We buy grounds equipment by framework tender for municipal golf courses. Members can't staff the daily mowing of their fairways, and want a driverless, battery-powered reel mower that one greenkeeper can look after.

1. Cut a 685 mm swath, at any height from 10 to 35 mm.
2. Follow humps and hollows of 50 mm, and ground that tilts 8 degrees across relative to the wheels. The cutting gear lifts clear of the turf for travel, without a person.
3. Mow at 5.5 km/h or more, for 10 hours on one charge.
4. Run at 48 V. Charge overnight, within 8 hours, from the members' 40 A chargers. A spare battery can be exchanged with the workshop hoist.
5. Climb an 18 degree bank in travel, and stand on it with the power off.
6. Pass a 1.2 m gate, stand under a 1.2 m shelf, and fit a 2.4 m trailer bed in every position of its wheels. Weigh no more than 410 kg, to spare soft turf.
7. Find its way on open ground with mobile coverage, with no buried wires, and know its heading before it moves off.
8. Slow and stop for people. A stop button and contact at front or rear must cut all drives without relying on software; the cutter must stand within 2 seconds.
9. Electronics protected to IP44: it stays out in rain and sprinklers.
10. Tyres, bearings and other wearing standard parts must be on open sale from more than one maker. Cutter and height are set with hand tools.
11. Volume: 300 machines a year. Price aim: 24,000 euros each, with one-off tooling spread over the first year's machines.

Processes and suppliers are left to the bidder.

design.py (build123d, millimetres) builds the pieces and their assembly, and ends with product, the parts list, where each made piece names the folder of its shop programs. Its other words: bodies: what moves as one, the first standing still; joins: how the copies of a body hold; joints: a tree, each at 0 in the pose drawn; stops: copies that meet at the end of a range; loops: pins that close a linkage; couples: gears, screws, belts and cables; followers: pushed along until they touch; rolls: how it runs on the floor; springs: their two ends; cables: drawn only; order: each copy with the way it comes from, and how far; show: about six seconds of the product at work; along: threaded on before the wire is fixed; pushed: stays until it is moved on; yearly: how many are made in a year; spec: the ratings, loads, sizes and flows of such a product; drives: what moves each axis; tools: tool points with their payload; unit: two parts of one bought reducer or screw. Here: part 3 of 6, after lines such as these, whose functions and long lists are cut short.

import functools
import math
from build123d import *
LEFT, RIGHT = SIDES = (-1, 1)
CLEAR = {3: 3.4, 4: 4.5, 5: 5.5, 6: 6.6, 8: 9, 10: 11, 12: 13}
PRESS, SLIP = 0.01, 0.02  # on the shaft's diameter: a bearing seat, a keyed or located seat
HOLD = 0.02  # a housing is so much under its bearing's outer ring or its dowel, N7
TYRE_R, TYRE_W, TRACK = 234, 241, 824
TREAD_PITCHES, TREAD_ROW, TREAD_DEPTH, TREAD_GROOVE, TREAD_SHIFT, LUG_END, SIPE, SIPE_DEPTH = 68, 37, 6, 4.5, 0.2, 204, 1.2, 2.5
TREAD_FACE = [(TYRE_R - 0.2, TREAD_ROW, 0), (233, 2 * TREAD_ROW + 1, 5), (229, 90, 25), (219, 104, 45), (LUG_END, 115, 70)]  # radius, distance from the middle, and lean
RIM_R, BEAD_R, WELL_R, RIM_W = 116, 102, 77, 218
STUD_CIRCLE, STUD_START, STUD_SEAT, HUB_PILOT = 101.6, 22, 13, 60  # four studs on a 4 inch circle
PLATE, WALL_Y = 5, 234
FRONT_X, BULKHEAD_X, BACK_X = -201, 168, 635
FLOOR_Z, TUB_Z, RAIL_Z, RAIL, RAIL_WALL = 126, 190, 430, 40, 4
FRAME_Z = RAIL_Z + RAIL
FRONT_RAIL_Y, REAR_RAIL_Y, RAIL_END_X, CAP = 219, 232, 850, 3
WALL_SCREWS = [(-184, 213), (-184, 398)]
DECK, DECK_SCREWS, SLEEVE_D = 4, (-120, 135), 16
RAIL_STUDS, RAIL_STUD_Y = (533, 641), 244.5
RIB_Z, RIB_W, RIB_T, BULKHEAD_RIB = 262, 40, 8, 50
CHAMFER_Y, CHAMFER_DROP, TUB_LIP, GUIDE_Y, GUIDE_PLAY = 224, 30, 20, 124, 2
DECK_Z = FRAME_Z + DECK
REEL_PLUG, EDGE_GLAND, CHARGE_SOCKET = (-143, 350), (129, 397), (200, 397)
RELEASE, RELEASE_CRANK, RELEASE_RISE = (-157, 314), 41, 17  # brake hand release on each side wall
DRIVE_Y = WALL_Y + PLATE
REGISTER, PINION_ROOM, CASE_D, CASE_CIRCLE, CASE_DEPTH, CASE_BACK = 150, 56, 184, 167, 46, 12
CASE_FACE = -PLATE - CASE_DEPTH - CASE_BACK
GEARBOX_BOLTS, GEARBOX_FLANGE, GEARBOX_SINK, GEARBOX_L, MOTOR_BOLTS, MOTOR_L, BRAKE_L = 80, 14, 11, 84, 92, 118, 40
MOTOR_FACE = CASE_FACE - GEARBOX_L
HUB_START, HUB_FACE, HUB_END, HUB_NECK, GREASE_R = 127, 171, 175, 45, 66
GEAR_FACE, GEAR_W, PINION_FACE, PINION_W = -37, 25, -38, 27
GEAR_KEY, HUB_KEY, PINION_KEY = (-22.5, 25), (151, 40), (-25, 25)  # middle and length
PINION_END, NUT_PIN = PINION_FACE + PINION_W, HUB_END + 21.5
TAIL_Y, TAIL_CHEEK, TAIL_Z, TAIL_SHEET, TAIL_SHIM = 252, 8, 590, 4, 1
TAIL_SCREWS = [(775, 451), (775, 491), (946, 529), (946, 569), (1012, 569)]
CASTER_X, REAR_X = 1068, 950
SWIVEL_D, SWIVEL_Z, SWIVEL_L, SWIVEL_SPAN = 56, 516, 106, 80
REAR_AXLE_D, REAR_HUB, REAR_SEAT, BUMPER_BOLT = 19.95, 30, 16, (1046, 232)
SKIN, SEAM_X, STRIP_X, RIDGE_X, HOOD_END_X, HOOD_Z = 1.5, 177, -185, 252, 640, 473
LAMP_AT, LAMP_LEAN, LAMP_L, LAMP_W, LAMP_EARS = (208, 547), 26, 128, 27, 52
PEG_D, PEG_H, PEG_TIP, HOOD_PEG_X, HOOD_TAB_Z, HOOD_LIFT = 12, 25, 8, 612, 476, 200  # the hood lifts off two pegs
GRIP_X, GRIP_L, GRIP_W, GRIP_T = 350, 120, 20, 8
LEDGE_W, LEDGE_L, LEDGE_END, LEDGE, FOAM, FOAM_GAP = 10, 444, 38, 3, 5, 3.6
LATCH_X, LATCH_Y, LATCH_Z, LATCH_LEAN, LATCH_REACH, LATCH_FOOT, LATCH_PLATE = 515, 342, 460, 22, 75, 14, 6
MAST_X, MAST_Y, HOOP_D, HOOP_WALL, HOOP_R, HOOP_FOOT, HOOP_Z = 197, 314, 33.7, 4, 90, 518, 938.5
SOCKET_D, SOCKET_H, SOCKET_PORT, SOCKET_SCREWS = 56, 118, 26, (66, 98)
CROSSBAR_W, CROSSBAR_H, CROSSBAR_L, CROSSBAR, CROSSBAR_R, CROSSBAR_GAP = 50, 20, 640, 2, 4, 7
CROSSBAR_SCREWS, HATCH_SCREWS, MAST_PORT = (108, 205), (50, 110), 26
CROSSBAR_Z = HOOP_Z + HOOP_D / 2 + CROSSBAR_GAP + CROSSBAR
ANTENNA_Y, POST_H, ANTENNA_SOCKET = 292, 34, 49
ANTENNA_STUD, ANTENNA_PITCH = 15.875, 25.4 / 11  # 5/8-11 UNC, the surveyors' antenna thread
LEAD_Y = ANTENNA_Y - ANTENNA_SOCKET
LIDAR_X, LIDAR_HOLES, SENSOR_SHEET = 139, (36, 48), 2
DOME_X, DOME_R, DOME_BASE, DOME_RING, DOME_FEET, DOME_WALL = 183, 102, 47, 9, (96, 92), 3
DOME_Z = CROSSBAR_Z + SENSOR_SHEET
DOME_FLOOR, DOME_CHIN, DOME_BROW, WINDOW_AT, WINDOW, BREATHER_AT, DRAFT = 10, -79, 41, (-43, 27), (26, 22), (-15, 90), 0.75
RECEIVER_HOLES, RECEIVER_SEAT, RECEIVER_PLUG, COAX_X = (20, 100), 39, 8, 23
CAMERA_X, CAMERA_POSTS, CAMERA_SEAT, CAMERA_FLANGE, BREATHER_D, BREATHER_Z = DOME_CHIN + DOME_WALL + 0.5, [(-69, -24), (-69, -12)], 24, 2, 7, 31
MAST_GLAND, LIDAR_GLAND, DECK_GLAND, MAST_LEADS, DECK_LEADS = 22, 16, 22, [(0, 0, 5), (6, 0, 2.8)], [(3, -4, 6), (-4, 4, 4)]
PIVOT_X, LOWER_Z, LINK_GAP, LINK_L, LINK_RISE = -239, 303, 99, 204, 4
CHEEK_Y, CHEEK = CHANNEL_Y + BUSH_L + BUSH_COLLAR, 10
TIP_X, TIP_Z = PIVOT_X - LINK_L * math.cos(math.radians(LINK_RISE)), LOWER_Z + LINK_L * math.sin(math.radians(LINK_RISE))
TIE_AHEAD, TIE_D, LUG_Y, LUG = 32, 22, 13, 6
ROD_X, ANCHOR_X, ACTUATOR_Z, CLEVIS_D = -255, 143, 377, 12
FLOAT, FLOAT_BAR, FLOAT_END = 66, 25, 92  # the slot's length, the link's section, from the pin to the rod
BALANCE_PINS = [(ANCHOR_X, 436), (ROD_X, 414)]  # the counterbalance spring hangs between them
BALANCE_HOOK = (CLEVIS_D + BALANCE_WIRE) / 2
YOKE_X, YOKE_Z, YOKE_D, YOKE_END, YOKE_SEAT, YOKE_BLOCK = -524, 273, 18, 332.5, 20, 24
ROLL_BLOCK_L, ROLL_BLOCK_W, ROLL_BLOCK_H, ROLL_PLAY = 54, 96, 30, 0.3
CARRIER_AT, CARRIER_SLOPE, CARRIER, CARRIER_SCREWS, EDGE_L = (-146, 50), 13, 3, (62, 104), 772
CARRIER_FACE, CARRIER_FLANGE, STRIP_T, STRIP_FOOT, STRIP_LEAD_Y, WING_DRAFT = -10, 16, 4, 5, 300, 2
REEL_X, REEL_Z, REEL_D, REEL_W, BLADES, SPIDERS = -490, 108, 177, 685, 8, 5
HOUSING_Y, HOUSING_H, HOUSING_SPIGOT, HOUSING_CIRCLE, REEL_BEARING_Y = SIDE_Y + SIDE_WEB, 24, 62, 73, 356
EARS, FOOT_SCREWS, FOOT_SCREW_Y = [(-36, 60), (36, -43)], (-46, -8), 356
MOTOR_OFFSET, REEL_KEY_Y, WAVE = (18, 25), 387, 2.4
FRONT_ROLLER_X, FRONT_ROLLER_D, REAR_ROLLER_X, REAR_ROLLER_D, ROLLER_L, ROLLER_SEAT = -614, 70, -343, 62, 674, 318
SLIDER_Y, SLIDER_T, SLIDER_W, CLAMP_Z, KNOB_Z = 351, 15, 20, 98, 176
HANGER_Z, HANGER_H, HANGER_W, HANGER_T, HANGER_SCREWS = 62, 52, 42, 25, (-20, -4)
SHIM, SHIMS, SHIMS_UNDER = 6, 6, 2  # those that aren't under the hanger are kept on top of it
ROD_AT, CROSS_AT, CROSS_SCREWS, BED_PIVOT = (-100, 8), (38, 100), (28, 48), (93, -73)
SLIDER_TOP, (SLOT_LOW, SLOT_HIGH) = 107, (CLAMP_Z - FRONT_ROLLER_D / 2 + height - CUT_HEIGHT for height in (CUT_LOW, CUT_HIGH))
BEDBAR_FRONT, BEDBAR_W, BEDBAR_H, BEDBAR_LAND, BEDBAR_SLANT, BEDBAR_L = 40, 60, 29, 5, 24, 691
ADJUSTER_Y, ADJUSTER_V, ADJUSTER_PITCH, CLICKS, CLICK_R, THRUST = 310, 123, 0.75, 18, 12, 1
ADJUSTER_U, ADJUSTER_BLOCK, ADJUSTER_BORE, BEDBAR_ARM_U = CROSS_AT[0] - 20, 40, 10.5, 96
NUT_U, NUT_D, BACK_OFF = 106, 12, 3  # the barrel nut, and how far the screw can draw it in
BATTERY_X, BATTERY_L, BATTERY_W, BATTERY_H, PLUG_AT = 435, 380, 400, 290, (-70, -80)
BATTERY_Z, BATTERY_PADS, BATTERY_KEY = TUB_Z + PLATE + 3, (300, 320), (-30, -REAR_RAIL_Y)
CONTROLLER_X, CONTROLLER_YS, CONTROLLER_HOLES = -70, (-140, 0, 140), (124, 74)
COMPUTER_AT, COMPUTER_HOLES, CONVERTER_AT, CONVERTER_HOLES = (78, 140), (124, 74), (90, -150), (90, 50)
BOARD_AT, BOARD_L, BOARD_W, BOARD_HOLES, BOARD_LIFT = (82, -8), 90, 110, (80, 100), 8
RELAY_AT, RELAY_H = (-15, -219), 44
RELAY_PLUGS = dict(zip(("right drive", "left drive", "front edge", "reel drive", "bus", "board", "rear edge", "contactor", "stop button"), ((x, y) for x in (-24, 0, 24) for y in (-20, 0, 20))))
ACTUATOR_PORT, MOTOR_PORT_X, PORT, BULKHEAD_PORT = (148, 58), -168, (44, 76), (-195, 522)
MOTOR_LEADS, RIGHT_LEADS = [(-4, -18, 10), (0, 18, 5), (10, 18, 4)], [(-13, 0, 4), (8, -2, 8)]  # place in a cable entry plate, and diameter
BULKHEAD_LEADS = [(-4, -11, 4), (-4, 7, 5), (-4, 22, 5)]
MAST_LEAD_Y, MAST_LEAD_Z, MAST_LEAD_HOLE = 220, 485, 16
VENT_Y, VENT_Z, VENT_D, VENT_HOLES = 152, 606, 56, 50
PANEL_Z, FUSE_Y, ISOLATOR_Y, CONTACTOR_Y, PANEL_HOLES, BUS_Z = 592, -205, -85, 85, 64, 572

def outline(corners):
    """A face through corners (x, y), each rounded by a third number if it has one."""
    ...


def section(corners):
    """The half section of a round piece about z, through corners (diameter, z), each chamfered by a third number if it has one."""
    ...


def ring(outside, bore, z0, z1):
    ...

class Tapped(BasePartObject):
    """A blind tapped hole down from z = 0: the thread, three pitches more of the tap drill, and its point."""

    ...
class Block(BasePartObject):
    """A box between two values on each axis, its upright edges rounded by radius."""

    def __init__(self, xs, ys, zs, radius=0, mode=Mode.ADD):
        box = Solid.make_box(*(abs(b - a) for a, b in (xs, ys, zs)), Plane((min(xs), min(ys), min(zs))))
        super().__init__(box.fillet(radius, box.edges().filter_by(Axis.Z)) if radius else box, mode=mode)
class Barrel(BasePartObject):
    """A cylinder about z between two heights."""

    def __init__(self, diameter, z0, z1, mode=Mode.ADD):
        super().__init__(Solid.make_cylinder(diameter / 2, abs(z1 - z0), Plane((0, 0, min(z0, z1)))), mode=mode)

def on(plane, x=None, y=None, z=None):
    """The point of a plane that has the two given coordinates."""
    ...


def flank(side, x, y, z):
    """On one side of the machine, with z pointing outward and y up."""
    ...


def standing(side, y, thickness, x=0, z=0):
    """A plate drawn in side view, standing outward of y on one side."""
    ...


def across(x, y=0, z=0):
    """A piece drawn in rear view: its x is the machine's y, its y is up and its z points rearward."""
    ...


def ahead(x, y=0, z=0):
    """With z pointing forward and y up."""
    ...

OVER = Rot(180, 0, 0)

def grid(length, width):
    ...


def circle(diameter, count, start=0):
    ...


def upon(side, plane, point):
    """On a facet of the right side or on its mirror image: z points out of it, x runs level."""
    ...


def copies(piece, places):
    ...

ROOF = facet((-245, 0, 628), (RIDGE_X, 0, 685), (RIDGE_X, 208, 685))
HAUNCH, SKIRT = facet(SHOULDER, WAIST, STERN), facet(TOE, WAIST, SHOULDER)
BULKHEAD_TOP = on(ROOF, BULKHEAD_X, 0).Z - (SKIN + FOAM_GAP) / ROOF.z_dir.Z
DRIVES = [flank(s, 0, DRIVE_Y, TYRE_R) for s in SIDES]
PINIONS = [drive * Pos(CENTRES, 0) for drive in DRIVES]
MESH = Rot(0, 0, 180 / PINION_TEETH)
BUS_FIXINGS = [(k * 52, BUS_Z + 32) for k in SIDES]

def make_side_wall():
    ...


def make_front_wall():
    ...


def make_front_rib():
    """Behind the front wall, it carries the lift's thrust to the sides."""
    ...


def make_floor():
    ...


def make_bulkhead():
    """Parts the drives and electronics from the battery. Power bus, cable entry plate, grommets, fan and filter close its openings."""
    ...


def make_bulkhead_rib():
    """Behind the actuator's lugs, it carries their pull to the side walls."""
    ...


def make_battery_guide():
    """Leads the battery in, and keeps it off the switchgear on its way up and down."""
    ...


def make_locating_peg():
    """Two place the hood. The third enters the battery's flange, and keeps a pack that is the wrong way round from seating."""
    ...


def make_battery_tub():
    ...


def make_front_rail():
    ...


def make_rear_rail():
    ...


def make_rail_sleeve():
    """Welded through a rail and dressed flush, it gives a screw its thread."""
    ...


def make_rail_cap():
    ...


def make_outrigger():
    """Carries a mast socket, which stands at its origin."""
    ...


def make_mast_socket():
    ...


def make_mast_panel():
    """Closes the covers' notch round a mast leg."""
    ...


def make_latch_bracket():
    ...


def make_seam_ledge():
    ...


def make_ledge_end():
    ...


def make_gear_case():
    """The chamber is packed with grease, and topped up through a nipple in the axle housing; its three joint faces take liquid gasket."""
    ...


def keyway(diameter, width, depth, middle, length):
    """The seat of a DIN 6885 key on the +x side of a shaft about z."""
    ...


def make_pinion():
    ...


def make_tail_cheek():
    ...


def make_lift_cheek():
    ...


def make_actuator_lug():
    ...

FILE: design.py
def make_roller_slider():
    """Its origin lies on the front roller's axis."""
    half, top, low, high = SLIDER_W / 2, SLIDER_TOP, SLOT_LOW, SLOT_HIGH
    with BuildPart() as slider:
        with BuildSketch():
            add(outline([(-18, -18, 3), (36, -18, 3), (36, 12, 3), (half, 12, 3), (half, top, 2), (-half, top, 2), (-half, 19, 3), (-18, 15, 3)]))
            with Locations((0, (low + high) / 2)):
                SlotOverall(high - low + 8, 8.4, rotation=90, mode=Mode.SUBTRACT)
        extrude(amount=SLIDER_T)
        Hole(15 / 2)
        with Locations(Pos(0, top, SLIDER_T / 2) * Rot(90, 0, 0)):
            Barrel(6, 0, top - high, Mode.SUBTRACT)
        with Locations(Pos(0, 0, SLIDER_T / 2) * Rot(0, -90, 0)):
            Barrel(6, 0, 20, Mode.SUBTRACT)
    return slider.part


def make_height_knob():
    """Its origin lies on the top of the side plate's guide."""
    with BuildPart() as knob:
        revolve(section([
            (0, -71), (6, -71, 0.8), (6, -19), (4.6, -19), (4.6, -16), (13, -16, 0.5), (13, -12.2), (8, -12.2), (8, 0), (14, 0), (14, 4, 0.5), (8, 4), (8, 10), (20, 10, 0.5), (20, 15, 0.5), (0, 15)]), Axis.Z)
    return knob.part


def make_roller_hanger():
    with BuildPart() as hanger:
        Block((-HANGER_W / 2, HANGER_W / 2), (0, HANGER_H), (0, HANGER_T))
        with Locations(*[(0, REEL_Z + v - HANGER_Z) for v in HANGER_SCREWS]):
            Hole(CLEAR[8] / 2)
        with Locations(*[Pos(side * 14, 0, HANGER_T / 2) * Rot(90, 0, 0) for side in SIDES]):
            Hole(CLEAR[6] / 2)
    return hanger.part


def make_height_shim():
    with BuildPart() as shim:
        Block((-HANGER_W / 2, HANGER_W / 2), (-HANGER_T / 2, HANGER_T / 2), (0, SHIM), 1)
        with Locations((-14, 0), (14, 0)):
            Hole(CLEAR[6] / 2)
    return shim.part


def make_roller_block():
    """Its origin lies on the rear roller's axis."""
    top = HANGER_Z - SHIMS_UNDER * SHIM - REAR_ROLLER_D / 2
    with BuildPart() as block:
        Block((-HANGER_W / 2, HANGER_W / 2), (-14, top), (0, HANGER_T))
        Hole(15 / 2)
        with Locations(*[Pos(side * 14, 0, HANGER_T / 2) * Rot(90, 0, 0) for side in SIDES]):
            Hole(6 / 2)
        with Locations(Pos(0, 0, HANGER_T / 2) * Rot(90, 0, 0)):
            Barrel(6, 0, 20, Mode.SUBTRACT)
    return block.part


def make_control_board():
    """Lamp driver, CAN, and the link to the safety relay; varnished, with sealed plugs."""
    with BuildPart() as board:
        Block((-BOARD_L / 2, BOARD_L / 2), (-BOARD_W / 2, BOARD_W / 2), (0, 1.6), 3)
        with Locations(*grid(*BOARD_HOLES)):
            Hole(3.2 / 2)
    return board.part


# ---------------------------------------------------------------- standard parts

HEXAGON = {6: 10, 8: 13, 10: 16, 12: 18, 20: 30}


class Hexagon(BasePartObject):
    def __init__(self, flats, z0, z1, mode=Mode.ADD):
        corners = [place.position + Vector(0, 0, z0) for place in circle(flats / math.cos(math.pi / 6), 6)]
        super().__init__(Solid.extrude(Face(Wire.make_polygon(corners)), (0, 0, z1 - z0)), mode=mode)


def shank(size, length):
    return [(size, 0), (size, -length, 0.12 * min(size, 5)), (0, -length)]


@functools.cache
def cap_screw(size, length):
    head = {3: 5.5, 4: 7, 5: 8.5, 6: 10, 8: 13, 10: 16, 12: 18}[size]
    with BuildPart() as screw:
        revolve(section([*shank(size, length), (0, size), (head, size, 0.09 * size), (head, 0)]), Axis.Z)
        Hexagon(0.8 * size, 0.45 * size, size, Mode.SUBTRACT)
    return screw.part


@functools.cache
def button_screw(size, length):
    head, high = {4: 7.6, 5: 9.5, 6: 10.5, 8: 14}[size], 0.55 * size
    with BuildPart() as screw:
        with BuildSketch(Plane.XZ):
            with BuildLine():
                Polyline((head / 2, 0.15 * high), (head / 2, 0), (size / 2, 0), (size / 2, 0.6 - length), (size / 2 - 0.6, -length), (0, -length), (0, high), (0.38 * size, high))
                RadiusArc((0.38 * size, high), (head / 2, 0.15 * high), head / 2)
            make_face()
        revolve(axis=Axis.Z)
        Hexagon(0.62 * size, 0.4 * high, high, Mode.SUBTRACT)
    return screw.part


@functools.cache
def hex_bolt(size, length):
    with BuildPart() as bolt:
        revolve(section([*shank(size, length), (0, 0)]), Axis.Z)
        Hexagon(HEXAGON[size], 0, {6: 4, 8: 5.3, 10: 6.4}[size])
    return bolt.part


def knife_screw():
    with BuildPart() as screw:
        revolve(section([(13.4, 0), (6, -3.7), *shank(6, 16)[1:], (0, 0)]), Axis.Z)
        Hexagon(4, -2.2, 0, Mode.SUBTRACT)
    return screw.part


def tapping_screw():
    with BuildPart() as screw:
        revolve(section([*shank(2.9, 9.5), (0, 2.2), (5.6, 2.2, 1), (5.6, 0)]), Axis.Z)
    return screw.part


@functools.cache
def nut(size, locking=False):
    high = {6: 5.2, 8: 6.8, 10: 8.4, 12: 10.8}[size]
    with BuildPart() as part:
        Hexagon(HEXAGON[size], 0, high)
        if locking:
            revolve(section([(size, high), (0.94 * HEXAGON[size], high), (0.8 * HEXAGON[size], high + 0.3 * size), (size, high + 0.3 * size)]), Axis.Z)
        Hole(size / 2)
    return part.part


@functools.cache
def bush(outside, bore, length, start=0):
    """Washers, rings and plain bushes."""
    with BuildPart() as part:
        revolve(ring(outside, bore, start, start + length), Axis.Z)
    return part.part


def washer(size):
    return bush(*{8: (16, 8.4, 1.6), 10: (20, 10.5, 2), 12: (24, 13, 2.5), 20: (37, 21, 3)}[size])


@functools.cache
def pin(size, z0, z1):
    with BuildPart() as part:
        revolve(section([(0, z0), (size, z0, 0.6), (size, z1, 0.6), (0, z1)]), Axis.Z)
    return part.part


BEARINGS = {6005: (25, 47, 12), 6202: (15, 35, 11), 6204: (20, 47, 14), 6205: (25, 52, 15), 6206: (30, 62, 16)}


def race(number, play):
    """Where a bearing's rings part: the balls count with the inner ring, and run in the outer one's groove."""
    bore, outside, width = BEARINGS[number]
    land, track = (bore + share * (outside - bore) + 3 * play for share in (0.32, 0.7))
    near, far = 0.3 * width - play / 2, 0.7 * width + play / 2
    return [(land, 0), (land, near), (track, near), (track, far), (land, far), (land, width)]


def inner_ring(number):
    bore, _, width = BEARINGS[number]
    with BuildPart() as part:
        revolve(section([(bore, 0), *race(number, 0), (bore, width)]), Axis.Z)
    return part.part


def outer_ring(number):
    _, outside, width = BEARINGS[number]
    with BuildPart() as part:
        revolve(section([(outside, 0), *race(number, 0.1), (outside, width)]), Axis.Z)
    return part.part


def lip_seal(shaft, outside):
    with BuildPart() as seal:
        revolve(section([(outside, 0), (outside, 7), (shaft + 2, 7), (shaft - 0.4, 2), (shaft + 2, 1), (shaft + 4, 5), (outside - 4, 5), (outside - 4, 0)]), Axis.Z)
    return seal.part


def key(width, height, length):
    """DIN 6885 A, standing on x = 0 along z."""
    with BuildPart() as part:
        with BuildSketch(Plane.YZ):
            SlotOverall(length, width, rotation=90)
        extrude(amount=height)
    return part.part


def e_clip(groove, outside, thickness):
    with BuildPart() as clip:
        revolve(ring(outside, groove, 0, thickness), Axis.Z)
        extrude(outline([(0, 0.38 * groove), (0, -0.38 * groove), (outside, -0.5 * groove), (outside, 0.5 * groove)]), thickness, mode=Mode.SUBTRACT)
    return clip.part


def castle_nut():
    with BuildPart() as part:
        Hexagon(HEXAGON[20], 0, 16)
        Barrel(28, 16, 22)
        Hole(20 / 2)
        with Locations(*circle(0, 3)):
            Block((-20, 20), (-2.3, 2.3), (16.2, 22), mode=Mode.SUBTRACT)
    return part.part


def o_ring(bore, cord):
    with BuildPart() as part:
        Torus((bore + cord) / 2, cord / 2)
    return part.part


def seam_seal():
    """Lies on the bulkhead's edge and the ledge, half under the cover and half under the hood."""
    with BuildPart() as seal:
        Block((-LEDGE_L / 2, LEDGE_L / 2), (-PLATE, LEDGE_W), (0, FOAM))
    return seal.part


def wheel_stud():
    """Its origin lies in the hub's face."""
    with BuildPart() as stud:
        revolve(section([(0, -16), (18, -16, 1), (18, -12), (STUD_SEAT + 0.08, -12), (STUD_SEAT + 0.08, -1), (12, 0), (12, 28, 1), (0, 28)]), Axis.Z)
    return stud.part


def cable_clip():
    with BuildPart() as clip:
        Block((-8, 16), (-6, 6), (0, 1), 2)
        with Locations(Pos(16, 0, 3.2) * Rot(90, 0, 0)):
            Barrel(6.4, -6, 6)
            Hole(4.4 / 2)
        Hole(CLEAR[6] / 2)
    return clip.part


def weld_stud():
    with BuildPart() as stud:
        revolve(section([(0, 0), (5.5, 0), (5.5, -1.2), (4, -1.2), *shank(4, 12)[1:]]), Axis.Z)
    return stud.part


def clinch_nut():
    with BuildPart() as part:
        revolve(section([(5, -0.9), (6.4, -0.9), (6.4, 0), (8.7, 0), (8.7, 2), (5, 2)]), Axis.Z)
    return part.part


def board_post():
    with BuildPart() as post:
        Hexagon(5.5, 0, BOARD_LIFT)
        Barrel(3, -5, 0)
        Barrel(3, 1.5, BOARD_LIFT, Mode.SUBTRACT)
    return post.part


def rubber_foot():
    with BuildPart() as foot:
        revolve(section([(0, 0), (20, 0), (16.8, -3), (0, -3)]), Axis.Z)
    return foot.part


def gland():
    with BuildPart() as part:
        revolve(section([(0, -8), (12, -8), (12, 5.5), (16.8, 5.5), (16.8, 16), (12, 22), (0, 22)]), Axis.Z)
        Hexagon(15, 0, 3.5)
        Hole(6.5 / 2)
    return part.part


def charge_socket():
    with BuildPart() as socket:
        revolve(section([(0, -30), (24, -30), (24, -14), (28, -14), (28, 0), (34, 0), (34, 2, 0.8), (25, 2), (25, -10), (0, -10)]), Axis.Z)
    return socket.part


def entry_plate(wall, leads):
    """Snaps into a cut-out in a wall below z = 0. It is split, so that it closes round leads that have their plugs on."""
    with BuildPart() as plate:
        for grown, z0, z1 in ((1.5, -wall - 1.5, -wall), (0, -wall, 0), (2.5, 0, 1.5)):
            Block(*[(-size / 2 - grown, size / 2 + grown) for size in PORT], (z0, z1), 12 + grown)
        for x, y, size in leads:
            with Locations((x, y)):
                Hole(size / 2)
    return plate.part


def tail_shim():
    with BuildPart() as shim:
        Block((-10, 10), (-10, 10), (0, TAIL_SHIM), 2)
        Hole(CLEAR[8] / 2)
        Block((-CLEAR[8] / 2, CLEAR[8] / 2), (-10, 0), (0, TAIL_SHIM), mode=Mode.SUBTRACT)
    return shim.part


def open_grommet(hole, bore, wall, lip=1.5):
    """In a wall below z = 0."""
    with BuildPart() as part:
        revolve(section([(bore, -wall - 1.5), (hole + 2 * lip, -wall - 1.5), (hole + 2 * lip, -wall), (hole, -wall), (hole, 0), (hole + 5, 0), (hole + 5, 1.5, 0.6), (bore, 1.5)]), Axis.Z)
    return part.part


def split_grommet(hole, wall, leads):
    """Closes a hole in a wall below z = 0 tightly round its leads."""
    with BuildPart() as part:
        add(open_grommet(hole, 0, wall, hole / 20))
        for x, y, size in leads:
            with Locations((x, y)):
                Hole(size / 2)
    return part.part


def lead_bush():
    with BuildPart() as part:
        revolve(section([(10, -CROSSBAR), (14, -CROSSBAR, 0.5), (14, 0), (18, 0), (18, 1.5), (10, 1.5, 0.6)]), Axis.Z)
    return part.part


def breather():
    """Stuck over its hole from inside."""
    with BuildPart() as membrane:
        Barrel(BREATHER_D, 0, 0.5)
    return membrane.part

def grease_nipple():
    with BuildPart() as nipple:
        revolve(section([(0, -3), (6, -3), (6, 4), (4, 7), (6.4, 11), (3, 14), (0, 14)]), Axis.Z)
        Hexagon(7, 0, 4)
    return nipple.part


def ball_plunger():
    with BuildPart() as plunger:
        Barrel(5, -12, -0.3)
        with Locations((0, 0, -1.5)):
            Sphere(1.5)
    return plunger.part


def star_knob():
    with BuildPart() as knob:
        revolve(section([*shank(8, 16), (0, 26), (40, 26, 2), (40, 14, 2), (16, 12), (16, 0)]), Axis.Z)
        with Locations(*circle(46, 6)):
            Barrel(14, 10, 26, Mode.SUBTRACT)
    return knob.part


# ---------------------------------------------------------------- bought units

def tread_band(depth):
    """A straight stretch of what lies so far under the tread's face, from shoulder to shoulder."""
    half = [(r - depth * math.cos(math.radians(lean)), z - depth * math.sin(math.radians(lean))) for r, z, lean in TREAD_FACE]
    with BuildPart() as band:
        extrude(Plane.XZ * outline([*half, *[(r, -z) for r, z in half[::-1]]]), TREAD_ROW, both=True)
    return band.part


def tread_pitch():
    """Four zigzag blocks with two hooked sipes each, and two shoulder lugs that carry the zigzag on. Its z runs across the tread, its y round it."""
    step = 2 * math.pi * TYRE_R / TREAD_PITCHES
    half = (step - TREAD_GROOVE) / 2
    strip = lambda line: outline([*[(x, y + reach) for x, y, reach in line], *[(x, y - reach) for x, y, reach in line[::-1]]])
    sipe = lambda *line: strip([(x, y, SIPE / 2) for x, y in line])
    rows, shoulders = [Pos(k * TREAD_ROW, 0) for k in (-1.5, -0.5, 0.5, 1.5)], circle(4 * TREAD_ROW, 2)
    block, hook = strip([(-17, 1, half), (-10, -3.5, half), (10, 3.5, half), (17, -1, half)]), sipe((-13, 2), (-9, -0.5), (6, 4.8))
    lug, slit = strip([(2, 1, half), (10, -3.5, half), (33, 8, half - 1), (42, 2, half - 2)]), sipe((6, -1), (10, -3), (27, 5))
    face, deep = Plane((TYRE_R + 1, 0, 0), x_dir=(0, 0, -1), z_dir=(1, 0, 0)), TYRE_R + 10 - LUG_END
    with BuildPart() as sipes:
        with BuildSketch(face):
            add([*copies(hook, each(rows, circle(0, 2))), *copies(slit, shoulders)])
        extrude(amount=-deep)
        add(tread_band(SIPE_DEPTH), mode=Mode.SUBTRACT)
    with BuildPart() as pitch:
        with BuildSketch(face):
            add([*copies(block, rows), *copies(lug, shoulders)])
        extrude(amount=-deep)
        add(tread_band(0), mode=Mode.INTERSECT)
        add(tread_band(TREAD_DEPTH + 2), mode=Mode.SUBTRACT)
        add(sipes.part, mode=Mode.SUBTRACT)
    return pitch.part


def tyre():
    half, crown, flange, wide = TYRE_W / 2, TYRE_R - TREAD_DEPTH, RIM_W / 2 - 4, 2 * TREAD_ROW
    with BuildPart() as casing:
        with BuildSketch(Plane.XZ):
            with BuildLine():
                Polyline((crown - 8, 0), (crown, 0), (crown, wide))
                ThreePointArc((crown, wide), (217, 97), (LUG_END - 3, half - 7.5))
                ThreePointArc((LUG_END - 3, half - 7.5), (165, half), (RIM_R, flange))
                Polyline((RIM_R, flange), (BEAD_R, flange), (BEAD_R, flange - 14), (RIM_R, flange - 12), (165, half - 8), (195, half - 17), (crown - 12, wide), (crown - 8, 0))
            make_face()
            mirror(about=Plane.XZ)
        revolve(axis=Axis.Z)
    blocks = [(block, TREAD_SHIFT * block.center().Z / TREAD_ROW) for block in (tread_pitch() - casing.part).solids()]  # each row lags the last
    tread = [block.rotate(Axis.Z, (k + lag) * 360 / TREAD_PITCHES) for block, lag in blocks for k in range(TREAD_PITCHES)]
    return casing.part.solid().fuse(*tread, glue=True)


def rim_band():
    """The half section of an 8 inch drop-centre rim."""
    edge = RIM_W / 2
    outside = [(WELL_R, 56), (BEAD_R - 12, 62), (BEAD_R - 10, 82), (BEAD_R, 88), (BEAD_R, edge - 4), (RIM_R, edge - 4), (RIM_R, edge)]
    inside = [(RIM_R - 4, edge + 1), (RIM_R - 7, edge - 1), (BEAD_R - 3, edge - 2), (BEAD_R - 3, 90), (BEAD_R - 13, 84), (BEAD_R - 15, 64), (WELL_R - 3, 58)]
    half = [(2 * r, z) for r, z in (*outside, *inside)]
    return section([*half, *[(d, -z) for d, z in half[::-1]]])


def front_rim():
    face = DRIVE_Y + HUB_FACE - TRACK / 2
    with BuildPart() as rim:
        revolve(rim_band(), Axis.Z)
        revolve(section([(HUB_PILOT, face), (132, face), (2 * WELL_R - 2, 50), (2 * WELL_R - 6, 56), (127, face + 4), (HUB_PILOT, face + 4)]), Axis.Z)
        with Locations(*circle(STUD_CIRCLE, 4, STUD_START)):
            Barrel(CLEAR[12], face, face + 5, Mode.SUBTRACT)
    return rim.part


def rear_rim():
    with BuildPart() as rim:
        revolve(rim_band(), Axis.Z)
        half = [(40, REAR_SEAT), (47 - HOLD, REAR_SEAT), (47 - HOLD, REAR_HUB), (57, REAR_HUB), (57, 3), (120, 3), (2 * WELL_R - 4, 56), (2 * WELL_R - 2, 50), (124, 0.5)]
        revolve(section([*half, *[(d, -z) for d, z in half[::-1]]]), Axis.Z)
    return rim.part


def gearbox_case():
    with BuildPart() as case:
        Barrel(50 - SLIP, CASE_FACE, CASE_FACE + 6)
        Block((-50, 50), (-50, 50), (CASE_FACE - GEARBOX_FLANGE, CASE_FACE), 10)
        Barrel(90, MOTOR_FACE, CASE_FACE)
        Block((-55, 55), (-55, 55), (MOTOR_FACE, MOTOR_FACE + 12), 9)
        Hole(25.1 / 2)
        Barrel(70, MOTOR_FACE + 20, CASE_FACE - 20, Mode.SUBTRACT)
        Barrel(80, MOTOR_FACE, MOTOR_FACE + 4, Mode.SUBTRACT)
        with Locations(*grid(GEARBOX_BOLTS, GEARBOX_BOLTS)):
            Barrel(6, CASE_FACE - GEARBOX_FLANGE, CASE_FACE, Mode.SUBTRACT)
        with Locations(*grid(MOTOR_BOLTS, MOTOR_BOLTS)):
            Barrel(8, MOTOR_FACE, MOTOR_FACE + 12, Mode.SUBTRACT)
    return case.part


def gearbox_output():
    middle, end = CASE_FACE - GEARBOX_L / 2, PINION_END - 0.5
    with BuildPart() as shaft:
        revolve(section([(0, middle + 0.2), (69, middle + 0.2), (69, CASE_FACE - 20.2), (25, CASE_FACE - 20.2), (25, PINION_FACE), (18, PINION_FACE), (18, end, 0.5), (0, end)]), Axis.Z)
        add(keyway(18, 6, 3.5, *PINION_KEY), mode=Mode.SUBTRACT)
        with Locations((0, 0, end)):
            Tapped(6, 16)
    return shaft.part


def gearbox_input():
    middle = CASE_FACE - GEARBOX_L / 2
    with BuildPart() as sun:
        revolve(section([(14, MOTOR_FACE + 5), (25, MOTOR_FACE + 5), (25, MOTOR_FACE + 20.2), (40, MOTOR_FACE + 20.2), (40, middle - 0.2), (0, middle - 0.2), (0, MOTOR_FACE + 32), (14, MOTOR_FACE + 32)]), Axis.Z)
        Block((0, 9.3), (-2.5, 2.5), (MOTOR_FACE, MOTOR_FACE + 32), mode=Mode.SUBTRACT)
    return sun.part


def wheel_motor():
    tail = MOTOR_FACE - MOTOR_L
    with BuildPart() as motor:
        Barrel(80 - SLIP, MOTOR_FACE, MOTOR_FACE + 3)
        Block((-55, 55), (-55, 55), (MOTOR_FACE - 10, MOTOR_FACE), 9)
        Barrel(96, tail, MOTOR_FACE)
        with Locations(*circle(0, 12, 15)):
            Block((46, 52), (-1.5, 1.5), (tail + 8, MOTOR_FACE - 10))
        Block((-12, 12), (44, 74), (tail + 10, tail + 48), 3)
        Hole(17.1 / 2)
        Barrel(57, tail + 16, MOTOR_FACE - 16, Mode.SUBTRACT)
        with Locations(*grid(MOTOR_BOLTS, MOTOR_BOLTS)):
            Hole(CLEAR[8] / 2)
    return motor.part


def wheel_rotor():
    tail = MOTOR_FACE - MOTOR_L
    with BuildPart() as rotor:
        revolve(section([(0, tail - BRAKE_L - 14), (17, tail - BRAKE_L - 14), (17, tail + 16.2), (56, tail + 16.2), (56, MOTOR_FACE - 16.2), (17, MOTOR_FACE - 16.2), (17, MOTOR_FACE + 3),
                         (14, MOTOR_FACE + 3), (14, MOTOR_FACE + 30, 0.5), (0, MOTOR_FACE + 30)]), Axis.Z)
        Block((0, 9), (-2.5, 2.5), (MOTOR_FACE + 8, MOTOR_FACE + 28))
    return rotor.part


def motor_brake():
    tail = MOTOR_FACE - MOTOR_L
    with BuildPart() as brake:
        revolve(section([(17.4, tail), (90, tail), (90, tail - 8), (80, tail - 8), (80, tail - 14), (90, tail - 14), (90, tail - BRAKE_L, 2), (17.4, tail - BRAKE_L)]), Axis.Z)
        Block((-5, 5), (40, 52), (tail - 28, tail - 18))
    return brake.part


def motor_encoder():
    face = MOTOR_FACE - MOTOR_L - BRAKE_L
    with BuildPart() as encoder:
        revolve(section([(17.4, face), (46, face), (46, face - 22, 2), (0, face - 22), (0, face - 15), (17.4, face - 15)]), Axis.Z)
        Block((-6, 6), (20, 32), (face - 17, face - 5))
    return encoder.part


def brake_release():
    """A crank on a sleeve draws the brake's Bowden cable. The crank points along x."""
    with BuildPart() as release:
        revolve(section([(0, -10), (12, -10), (12, 0), (14, 0), (14, 18), (6, 18), (6, 45, 0.5), (0, 45)]), Axis.Z)
        Hexagon(17, 22, 30)
        with BuildSketch(Plane.XY.offset(18)):
            SlotCenterPoint((RELEASE_CRANK / 2, 0), (RELEASE_CRANK, 0), 18)
        extrude(amount=4)
        with Locations((RELEASE_CRANK, 0)):
            add(Solid.revolve(section([(0, 14), (22, 14, 1.5), (22, 33, 1.5), (0, 33)]), 360, Axis.Z))
    return release.part


def actuator_case():
    """Its z runs from the rear eye toward the rod; its y lies along the pins."""
    length = ANCHOR_X - ROD_X
    with BuildPart() as case:
        with Locations(Rot(90, 0, 0)):
            Barrel(28, 0.3 - LUG_Y, LUG_Y - 0.3)
        Block((-12, 12), (0.3 - LUG_Y, LUG_Y - 0.3), (0, 20))
        Block((-26, 26), (-26, 76), (20, 52), 24)
        Barrel(42, 52, length - FLOAT_END - 50)
        with Locations((0, 50)):
            Barrel(48, 52, 160)
        Barrel(22.1, 80, length, Mode.SUBTRACT)
        with Locations(Rot(90, 0, 0)):
            Hole(CLEVIS_D / 2)
    return case.part


def actuator_rod():
    end = ANCHOR_X - ROD_X - FLOAT_END
    with BuildPart() as rod:
        Barrel(22, 128, end)
        Barrel(12, end, end + 16)
    return rod.part


def reel_motor():
    with BuildPart() as motor:
        revolve(section([(0, -5), (44 - SLIP, -5, 0.5), (44 - SLIP, 0), (94, 0), (94, 28), (0, 28)]), Axis.Z)
        for u, v in EARS:
            extrude(outline([(-v * 0.55, u * 0.55), (v * 0.55, -u * 0.55), (u * 1.45, v * 1.45, 11)]), 10)
        with Locations(MOTOR_OFFSET):
            Barrel(100, 14, 104)
            with Locations(*circle(0, 48)):
                Block((48, 54), (-1.6, 1.6), (30, 100))
            Barrel(109, 100, 130)
            with Locations(*circle(2 * 52, 4, 15)):  # ribs for the tie screws, and their heads in notches of the end cap
                Barrel(9, 14, 107)
                Barrel(10, 107, 130, Mode.SUBTRACT)
                Barrel(7, 107, 111)
            with Locations(*circle(109, 4, 75)):
                Block((-1.5, 1), (-1.5, 1.5), (108, 130), mode=Mode.SUBTRACT)
            Barrel(28, 130, 137)
            Barrel(21, 134, 137, Mode.SUBTRACT)
            with Locations(Rot(0, 0, 20)):
                Block((-17, 17), (46, 64), (96, 129), 3)
                with Locations(Pos(0, 64, 112) * Rot(-90, 0, 0)):
                    Hexagon(22, 0, 14)
                    Barrel(19, 14, 19)
        Barrel(32.1, -5, 24, Mode.SUBTRACT)
        Barrel(40, 6, 12, Mode.SUBTRACT)
        with Locations(*EARS):
            Barrel(CLEAR[8], 0, 10, Mode.SUBTRACT)
    return motor.part


def reel_motor_output():
    with BuildPart() as sleeve:
        revolve(section([(20, -6, 0.5), (32, -6), (32, 6.2), (39, 6.2), (39, 11.8), (32, 11.8), (32, 23), (0, 23), (0, 20), (20, 20)]), Axis.Z)
        Block((0, 12.8), (-3, 3), (-6, 20), mode=Mode.SUBTRACT)
    return sleeve.part


def reel_plug():
    with BuildPart() as plug:
        revolve(section([(0, -12), (20, -12), (20, 0), (34, 0), (34, 9, 1), (24, 9), (24, 24), (29, 28), (29, 66, 4), (0, 66)]), Axis.Z)
        with Locations(Pos(0, 0, 52) * Rot(0, 0, -31) * Rot(0, 90, 0)):
            for size, z0, z1 in ((26, 0, 32), (22, 32, 37), (19, 37, 39), (22, 39, 44), (19, 44, 46), (21, 46, 50), (17, 50, 118)):
                Barrel(size, z0, z1)
    return plug.part


def switch_strip():
    middle = (STRIP_FOOT + CARRIER_FLANGE) / 2 + 1
    with BuildPart() as strip:
        Block((CARRIER_FACE - STRIP_T, CARRIER_FACE), (-EDGE_L / 2 + 1, EDGE_L / 2 - 1), (STRIP_FOOT, CARRIER_FLANGE))
        with Locations(across(CARRIER_FACE, STRIP_LEAD_Y, middle)):  # its lead's sleeve
            Barrel(6, 0, 10)
        with Locations(Pos(CARRIER_FACE, 3.5 - EDGE_L / 2, STRIP_FOOT + 3) * Rot(0, 99, 0)):  # the tail that holds its end resistor
            Barrel(4, -2, 118)
    return strip.part


def rear_edge():
    with BuildPart() as edge:
        extrude(Plane.XZ * outline([(0, -15), (7, -12, 3), (7, 12, 3), (0, 15)]), 330, both=True)
    return edge.part


def antenna():
    with BuildPart() as part:
        with BuildSketch(Plane.XZ):
            with BuildLine():
                Polyline((0, 64), (0, 20), (ANTENNA_STUD / 2, 20), (ANTENNA_STUD / 2, 0), (27, 0), (38, 8), (41, 19), (66, 20), (70, 25), (70, 29), (66, 35))
                ThreePointArc((66, 35), (35, 56), (0, 64))
            make_face()
        revolve(axis=Axis.Z)
        with Locations((0, ANTENNA_SOCKET)):
            Barrel(11, 6, 21)  # a TNC socket, 7/16-28
    return part.part


def antenna_plug():
    with BuildPart() as plug:
        revolve(section([(0, -10), (6, -10), (6, -2), (14, 0), (14, 14, 0.5), (11, 14), (11, 6), (0, 6)]), Axis.Z)
    return plug.part


def camera():
    """Looks along z, through the dome's window, and is screwed down by the flange at its side."""
    seat = CAMERA_SEAT - WINDOW_AT[1]
    with BuildPart() as module:
        Block((-10, 10), (-10, 10), (-18, 0), 2)
        Barrel(12, 0, 1.5)
        Block((-37, 0), (seat, seat + CAMERA_FLANGE), (-12, -1))
        with Locations(*[Pos(WINDOW_AT[0] - y, 0, CAMERA_X - x) * Rot(90, 0, 0) for x, y in CAMERA_POSTS]):
            Hole(3.2 / 2)
    return module.part


def lidar_body():
    with BuildPart() as body:
        for z0, z1, inset in ((-37, -11, 0), (-11, -10, 0.8), (-10, 0, 0)):  # a seam parts its base from its case
            Block((inset - 32.5, 32.5 - inset), (inset - 29, 29 - inset), (z0, z1), 5 - inset)
        with Locations(*[(7 * k, 0) for k in range(-4, 5)]):
            Block((-1.2, 1.2), (-32.5, 32.5), (-35, -6))
        Barrel(50, -42, -37)
        with Locations(*grid(*LIDAR_HOLES)):
            Barrel(3, -7, 0, Mode.SUBTRACT)
    return body.part


def lidar_window():
    with BuildPart() as window:
        with Locations((0, 0, -49)):
            Sphere(22, arc_size2=0, align=(Align.CENTER, Align.CENTER, Align.MAX))
        Barrel(44, -49, -42)
    return window.part


def receiver():
    with BuildPart() as box:
        Block((-32, 32), (-56, 56), (0, 3), 4)
        Block((-32, 32), (-44, 44), (3, 24), 4)
        with Locations(*[(x, side * MAST_PORT) for x in (MAST_X - DOME_X, COAX_X) for side in SIDES]):  # M8 and SMA sockets
            Barrel(8, -RECEIVER_PLUG, 0)
        with Locations(*grid(*RECEIVER_HOLES)):
            Hole(3.2 / 2)
    return box.part


def lamp():
    with BuildPart() as part:
        Block((0.2 - LAMP_W / 2, LAMP_W / 2 - 0.2), (0.2 - LAMP_L / 2, LAMP_L / 2 - 0.2), (-SKIN, 0.5), 2.8)
        Block((-LAMP_W / 2 - 1.5, LAMP_W / 2 + 1.5), (-LAMP_L / 2 - 1.5, LAMP_L / 2 + 1.5), (-14, -SKIN), 4)
        Block((-LAMP_EARS / 2 - 6, LAMP_EARS / 2 + 6), (-6, 6), (-9, -SKIN), 4)
        with Locations((-LAMP_EARS / 2, 0), (LAMP_EARS / 2, 0)):
            Hole(5 / 2)
    return part.part


def stop_button():
    with BuildPart() as button:
        revolve(section([(0, -14), (22, -14), (22, 0), (28, 0), (28, 4, 1), (19, 4), (19, 10), (29, 14), (29, 21, 2), (0, 22)]), Axis.Z)
    return button.part


def stop_contacts():
    with BuildPart() as block:
        Barrel(30, -12, -SKIN)
        Block((-15, 15), (-20, 20), (-46, -12), 2)
        Barrel(22, -15, 0, Mode.SUBTRACT)
    return block.part


def latch_base():
    """Its origin lies on the pivot; y points outward."""
    with BuildPart() as base:
        Block((-14, 14), (-45, 16), (-LATCH_FOOT, -8), 3)
        Block((-8, 8), (10, 16), (-8, -5))
        for side in SIDES:
            extrude(Plane.YZ.offset(side * 11.2) * outline([(-9, -8), (9, -8), (9, 8, 7), (-9, 8, 7)]), 2.8, both=True)
        with Locations(Rot(0, 90, 0)):
            Barrel(5, -10, 10)
        with Locations((0, -24), (0, -38)):
            Hole(5 / 2)
    return base.part


def latch_handle():
    with BuildPart() as handle:
        with Locations(Rot(0, 90, 0)):
            Barrel(14, -8, 8)
        Block((-8, 8), (-5, 5), (0, 52), 2)
        Barrel(9, 52, 102)
        with Locations((0, 0, LATCH_REACH)):
            Sphere(8.5)
        extrude(Plane.XZ * outline([(-27, 96, 2), (0, 98), (27, 96, 2), (27, 102, 2), (10, 112, 12), (-10, 112, 12), (-27, 102, 2)]), 7, both=True)
        with Locations(Rot(0, 90, 0)):
            Hole(5.1 / 2)
    return handle.part


def latch_keeper():
    with BuildPart() as keeper:
        Block((-14, 14), (-17, 5), (0, 5), 2)
        for side in SIDES:
            Block((side * 5.2, side * 11), (0, 5), (5, 23))
            Block((side * 5.2, side * 11), (5, 7.5), (20.5, 23))
        with Locations((-8, -10), (8, -10)):
            Hole(4 / 2)
    return keeper.part


def battery():
    with BuildPart() as pack:
        Block((-BATTERY_L / 2, BATTERY_L / 2), (-BATTERY_W / 2, BATTERY_W / 2), (0, BATTERY_H), 12)
        with Locations((*PLUG_AT, BATTERY_H)):
            Block((-20, 20), (-22, 22), (-18, 0), 4, Mode.SUBTRACT)
        ledge = FRAME_Z - BATTERY_Z
        Block((-45, 45), (-REAR_RAIL_Y - 16, REAR_RAIL_Y + 16), (ledge, ledge + 5), 6)
        with Locations(BATTERY_KEY):
            Hole(PEG_D / 2 + 1)
        for side in SIDES:
            with Locations((0, side * 140, BATTERY_H)):  # the handles stand over its centre of mass, and take a hoist's hooks
                Block((-60, 60), (-8, 8), (0, 42), 4)
                Block((-48, 48), (-8, 8), (0, 30), mode=Mode.SUBTRACT)
            with Locations((0, side * REAR_RAIL_Y)):
                Hole(CLEAR[8] / 2)
    return pack.part


def battery_plug():
    with BuildPart() as plug:
        Block((-35, 35), (-28, 28), (0, 34), 4)
        Block((-20 - PRESS, 20 + PRESS), (-22 - PRESS, 22 + PRESS), (-16, 0), 4)
        Block((10, 22), (-20, 20), (34, 48), 3)
    return plug.part


def flanged_box(holes, height, ribs=0):
    """A cast electronics box whose flange has four M4 holes."""
    length, width = holes[0] + 16, holes[1] + 16
    with BuildPart() as box:
        Block((-length / 2, length / 2), (-width / 2, width / 2), (0, PLATE), 5)
        Block((16 - length / 2, length / 2 - 16), (-width / 2, width / 2), (PLATE, height), 4)
        if ribs:
            with Locations(*[(0, (k - (ribs - 1) / 2) * 9) for k in range(ribs)]):
                Block((20 - length / 2, 14), (-1.5, 1.5), (height, height + 8))
        with Locations(*grid(*holes)):
            Hole(CLEAR[4] / 2)
    return box.part


def controller():
    with BuildPart() as box:
        add(flanged_box(CONTROLLER_HOLES, 48, 9))
        for y, size in ((-18, 20), (18, 13)):
            with Locations((35, y)):
                Barrel(size, 48, 60)
            with Locations(ahead(-54, y, 28)):
                Barrel(size, 0, 12)
        with Locations((35, 2)):  # torque off and the brake's supply
            Barrel(10, 48, 60)
    return box.part


def safety_relay():
    with BuildPart() as box:
        add(flanged_box(CONVERTER_HOLES, RELAY_H - 8))
        with Locations(*RELAY_PLUGS.values()):
            Barrel(10, RELAY_H - 8, RELAY_H)
    return box.part


def vent(depth):
    """A frame with a filter mat behind louvres."""
    with BuildPart() as frame:
        Block((-30, 30), (-30, 30), (0, PLATE), 4)
        Barrel(VENT_D + 4, PLATE, depth)
        Barrel(VENT_D, 0, depth - 2, Mode.SUBTRACT)
        with Locations(*[(0, 7 * k) for k in range(-2, 3)]):
            Block((-21, 21), (-2.5, 2.5), (0, depth), mode=Mode.SUBTRACT)
        with Locations(*grid(VENT_HOLES, VENT_HOLES)):
            Hole(CLEAR[4] / 2)
    return frame.part


def computer():
    with BuildPart() as box:
        add(flanged_box(COMPUTER_HOLES, 46, 9))
        with Locations((35, -25)):
            Barrel(13, 46, 56)
        with Locations(flank(RIGHT, 40, 45, 26)):
            Barrel(14, 0, 4)
    return box.part


def converter():
    with BuildPart() as box:
        add(flanged_box(CONVERTER_HOLES, 36, 7))
        with Locations((25, -16), (25, 16)):
            Barrel(12, 36, 44)
        with Locations(flank(LEFT, 25, 33, 24)):
            Barrel(12, 0, 4)
    return box.part


def panel_unit(width, depth):
    """A box on the bulkhead, with an ear for an M5 screw above and below."""
    with BuildPart() as unit:
        Block((-width / 2, width / 2), (-PANEL_HOLES / 2 - 7, PANEL_HOLES / 2 + 7), (0, PLATE), 6)
        Block((-width / 2, width / 2), (-25, 25), (PLATE, depth), 6)
        with Locations(*[(0, side * PANEL_HOLES / 2) for side in SIDES]):
            Hole(CLEAR[5] / 2)
    return unit.part


def fuse_holder():
    return panel_unit(50, 44)


def isolator():
    with BuildPart() as switch:
        add(panel_unit(60, 50))
        Barrel(40, 50, 56)
        Block((-22, 22), (-5, 5), (56, 68), 3)
    return switch.part


def contactor():
    with BuildPart() as switch:
        add(panel_unit(60, 48))
        Barrel(46, 48, 66)
    return switch.part


def power_bus():
    with BuildPart() as box:
        Block((-60, 60), (-40, 40), (0, PLATE), 5)
        Block((-60, 60), (-40, 24), (PLATE, 40), 5)
        with Locations(*[(y, z - BUS_Z) for y, z in BUS_FIXINGS]):
            Hole(CLEAR[5] / 2)
    return box.part


# ---------------------------------------------------------------- assembly

def both(place):
    """The left and the right one of a place that depends on the side."""
    return [place(side) for side in SIDES]


def each(places, offsets):
    """Every offset within every place."""
    return [place * offset for place in places for offset in offsets]


def up(*heights):
    return [Pos(0, 0, z) for z in heights]


def on_plate(side, u, v, y):
    """At a place of the cutting unit's side plate, pointing outward."""
    return flank(side, REEL_X + u, y, REEL_Z + v)


def turned(side):
    """Makes a piece that stands on the right face the left."""
    return Rot(0, 0, 180 * (side == LEFT))


WHEELS = [*both(lambda s: flank(s, 0, TRACK / 2, TYRE_R)), flank(LEFT, REAR_X, 0, TYRE_R)]
REAR_ENDS = both(lambda s: flank(s, REAR_X, 0, TYRE_R))
SWIVEL = Pos(CASTER_X, 0, SWIVEL_Z)
SOCKETS = both(lambda s: Pos(MAST_X, s * MAST_Y, FRAME_Z) * Rot(0, 0, -90 * s))
DECK_SEATS = [Pos(x, s * FRONT_RAIL_Y, FRAME_Z) for s in SIDES for x in DECK_SCREWS]
BATTERY_SEATS = both(lambda s: Pos(BATTERY_X, s * REAR_RAIL_Y, FRAME_Z))
DOME = Pos(DOME_X, 0, DOME_Z)
LINK_TILT = Rot(0, 0, -LINK_RISE)
LINK_ROOTS = [flank(s, PIVOT_X, 0, LOWER_Z + dz) for dz in (0, LINK_GAP) for s in SIDES]
LINK_TIPS = [flank(s, TIP_X, 0, TIP_Z + dz) for dz in (0, LINK_GAP) for s in SIDES]
ACTUATOR = Pos(ANCHOR_X, 0, ACTUATOR_Z) * Rot(0, -90, 0)
CLEVISES = [flank(LEFT, x, 0, z) for x, z in ((ANCHOR_X, ACTUATOR_Z), (ROD_X, ACTUATOR_Z), *BALANCE_PINS)]
BALANCE = Plane(CLEVISES[2].position, z_dir=CLEVISES[3].position - CLEVISES[2].position).location * Pos(0, 0, -BALANCE_HOOK)
YOKE_ENDS = both(lambda s: flank(s, YOKE_X, 0, YOKE_Z))
ROLL_END = ahead(YOKE_X - ROLL_BLOCK_L / 2 - ROLL_PLAY, 0, YOKE_Z)
UNIT = Pos(REEL_X, 0, REEL_Z)
REEL_ENDS, BED_ENDS = both(lambda s: on_plate(s, 0, 0, 0)), both(lambda s: on_plate(s, *BED_PIVOT, BEDBAR_L / 2))
HOUSINGS = both(lambda s: on_plate(s, 0, 0, HOUSING_Y) * Rot(0, 0, 180 * (s == RIGHT)))
ROLLER_ENDS = [flank(s, x, 0, d / 2) for x, d in ((FRONT_ROLLER_X, FRONT_ROLLER_D), (REAR_ROLLER_X, REAR_ROLLER_D)) for s in SIDES]
SLIDER_MIDDLE, HANGER_MIDDLE = SLIDER_Y + SLIDER_T / 2, HOUSING_Y + HANGER_T / 2
ADJUSTERS = both(lambda s: UNIT * Pos(ADJUSTER_U, s * ADJUSTER_Y, ADJUSTER_V))
ADJUSTER_NUTS = both(lambda s: UNIT * Pos(NUT_U, s * ADJUSTER_Y, ADJUSTER_V) * Rot(90, 0, 0))
HOOD_PEGS = both(lambda s: Pos(HOOD_PEG_X, s * REAR_RAIL_Y))
GRIPS = both(lambda s: upon(s, SKIRT, on(SKIRT, GRIP_X, None, HOOD_Z + 1)))
ANTENNAS = both(lambda s: Pos(MAST_X, s * ANTENNA_Y, CROSSBAR_Z + POST_H) * turned(-s))
CAMERA = DOME * ahead(CAMERA_X, *WINDOW_AT)
CHAMFER_SLOPE = math.degrees(math.atan2(CHAMFER_DROP, TAIL_Y - CHAMFER_Y))
LATCHES = both(lambda s: Pos(LATCH_X, s * LATCH_Y, LATCH_Z) * turned(s))
PANEL_X = BULKHEAD_X + PLATE
BOARD = Pos(*BOARD_AT, DECK_Z + BOARD_LIFT)
SEAM = upon(RIGHT, ROOF, on(Plane(ROOF.origin - ROOF.z_dir * (SKIN + FOAM_GAP), z_dir=ROOF.z_dir), PANEL_X, 0))
ENTRIES = [Pos(MOTOR_PORT_X, y, DECK_Z) for y in CONTROLLER_YS]
BULKHEAD_ENTRY = across(PANEL_X, *BULKHEAD_PORT) * Rot(0, 0, 90)
BATTERY = Pos(BATTERY_X, 0, BATTERY_Z)
BATTERY_PLUG = BATTERY * Pos(*PLUG_AT, BATTERY_H)

if __name__ == "__main__":
    assembly = Compound(children=[
        Pos(0, 0, FLOOR_Z) * make_floor(),  # Floor-1
        ahead(FRONT_X) * make_front_wall(),  # Front wall-1
        Pos(FRONT_X + PLATE, 0, RIB_Z) * make_front_rib(),  # Front rib-1
        across(BULKHEAD_X) * make_bulkhead(),  # Bulkhead-1
        SEAM * make_seam_ledge(),  # Seam ledge-1
        *copies(make_ledge_end(), both(lambda s: Pos(PANEL_X, s * CHAMFER_Y, BULKHEAD_TOP) * Rot(-s * CHAMFER_SLOPE, 0, 0) * Pos(0, s * (LEDGE_END / 2 + 2)) * Rot(0, 0, -90))),  # Ledge end
        SEAM * seam_seal(),  # Seam seal-1
        Pos(PANEL_X, 0, ACTUATOR_Z) * make_bulkhead_rib(),  # Bulkhead rib-1
        *copies(make_battery_guide(), both(lambda s: standing(s, GUIDE_Y, PLATE))),  # Battery guide
        Pos(0, 0, TUB_Z) * make_battery_tub(),  # Battery tub-1
        *copies(make_side_wall(), both(lambda s: standing(s, WALL_Y, PLATE))),  # Side wall
        *copies(button_screw(5, 10), [flank(s, x, DRIVE_Y, z) for s in SIDES for x, z in WALL_SCREWS]),  # Wall screw
        *copies(make_front_rail(), both(lambda s: Pos(FRONT_X + CAP, s * FRONT_RAIL_Y, RAIL_Z + RAIL / 2))),  # Front rail
        *copies(make_rear_rail(), both(lambda s: Pos(PANEL_X, s * REAR_RAIL_Y, RAIL_Z + RAIL / 2))),  # Rear rail
        *copies(make_rail_sleeve(), [*DECK_SEATS, *BATTERY_SEATS, *both(lambda s: flank(s, TAIL_SCREWS[0][0], TAIL_Y, TAIL_SCREWS[0][1]))]),  # Rail sleeve
        *copies(make_rail_cap(), [across(x, s * y, RAIL_Z + RAIL / 2) for x, y in ((FRONT_X, FRONT_RAIL_Y), (RAIL_END_X, REAR_RAIL_Y)) for s in SIDES]),  # Rail cap
        *copies(weld_stud(), [Pos(x, s * RAIL_STUD_Y, RAIL_Z) for s in SIDES for x in RAIL_STUDS]),  # Rail stud
        *copies(make_locating_peg(), each(up(FRAME_Z), [*HOOD_PEGS, Pos(BATTERY_X, 0) * Pos(*BATTERY_KEY)])),  # Locating peg

        *copies(make_lift_cheek(), both(lambda s: standing(s, CHEEK_Y, CHEEK))),  # Lift cheek
        *copies(make_actuator_lug(), both(lambda s: standing(s, LUG_Y, LUG, ANCHOR_X, ACTUATOR_Z))),  # Actuator lug
        *copies(make_outrigger(), both(lambda s: Pos(MAST_X + 16, s * MAST_Y, FRAME_Z) * turned(s))),  # Outrigger
        *copies(make_mast_socket(), SOCKETS),  # Mast socket
        *copies(make_mast_panel(), both(lambda s: Pos(MAST_X, s * (TAIL_Y + 4), FRAME_Z) * turned(s))),  # Mast panel
        *copies(make_tail_cheek(), both(lambda s: standing(s, TAIL_Y, TAIL_CHEEK))),  # Tail cheek
        *copies(make_latch_bracket(), each(LATCHES, up(-LATCH_FOOT))),  # Latch bracket
        ahead(FRONT_X, *REEL_PLUG) * reel_plug(),  # Reel plug-1
        ahead(FRONT_X, *EDGE_GLAND) * gland(),  # Gland-1
        ahead(FRONT_X, *CHARGE_SOCKET) * charge_socket(),  # Charge socket-1
        across(FRONT_X + PLATE, *CHARGE_SOCKET) * bush(35, 28, 6),  # Socket nut-1
        *copies(entry_plate(DECK, MOTOR_LEADS), ENTRIES[:2]),  # Motor entry plate
        ENTRIES[2] * entry_plate(DECK, MOTOR_LEADS + RIGHT_LEADS),  # Right entry plate-1
        BULKHEAD_ENTRY * entry_plate(PLATE, BULKHEAD_LEADS),  # Bulkhead entry plate-1
        *copies(open_grommet(18, 13, 2), both(lambda s: flank(s, MAST_X, TAIL_Y + 6, FRAME_Z + SOCKET_PORT))),  # Mast grommet
        *copies(open_grommet(MAST_LEAD_HOLE, 5, PLATE), both(lambda s: across(PANEL_X, s * MAST_LEAD_Y, MAST_LEAD_Z))),  # Bulkhead grommet
        Pos(*ACTUATOR_PORT, DECK_Z) * split_grommet(DECK_GLAND, DECK, DECK_LEADS),  # Deck grommet-1
        *copies(lead_bush(), both(lambda s: Pos(MAST_X, s * LEAD_Y, CROSSBAR_Z - CROSSBAR) * OVER)),  # Lead bush
        *copies(open_grommet(20, 17, CROSSBAR + SENSOR_SHEET), both(lambda s: Pos(MAST_X, s * MAST_PORT, DOME_Z))),  # Crossbar grommet
        *copies(brake_release(), both(lambda s: flank(s, RELEASE[0], DRIVE_Y, RELEASE[1]) * Rot(0, 0, 90 + s * (90 - RELEASE_RISE)))),  # Brake release

        *copies(make_gear_case(), DRIVES),  # Gear case
        *copies(gearbox_case(), PINIONS),  # Gearbox case
        *copies(gearbox_output(), each(PINIONS, [MESH])),  # Gearbox output
        *copies(gearbox_input(), PINIONS),  # Gearbox input
        *copies(key(6, 6, PINION_KEY[1]), each(PINIONS, [MESH * Pos(9 - 3.5, 0, PINION_KEY[0])])),  # Pinion key
        *copies(make_pinion(), each(PINIONS, [MESH])),  # Pinion
        *copies(bush(22, 6.6, 2), each(PINIONS, up(PINION_END))),  # Pinion washer
        *copies(button_screw(6, 12), each(PINIONS, up(PINION_END + 2))),  # Pinion screw
        *copies(cap_screw(6, 25), each(PINIONS, each(up(CASE_FACE + CASE_BACK), grid(GEARBOX_BOLTS, GEARBOX_BOLTS)[:2]))),  # Gearbox screw
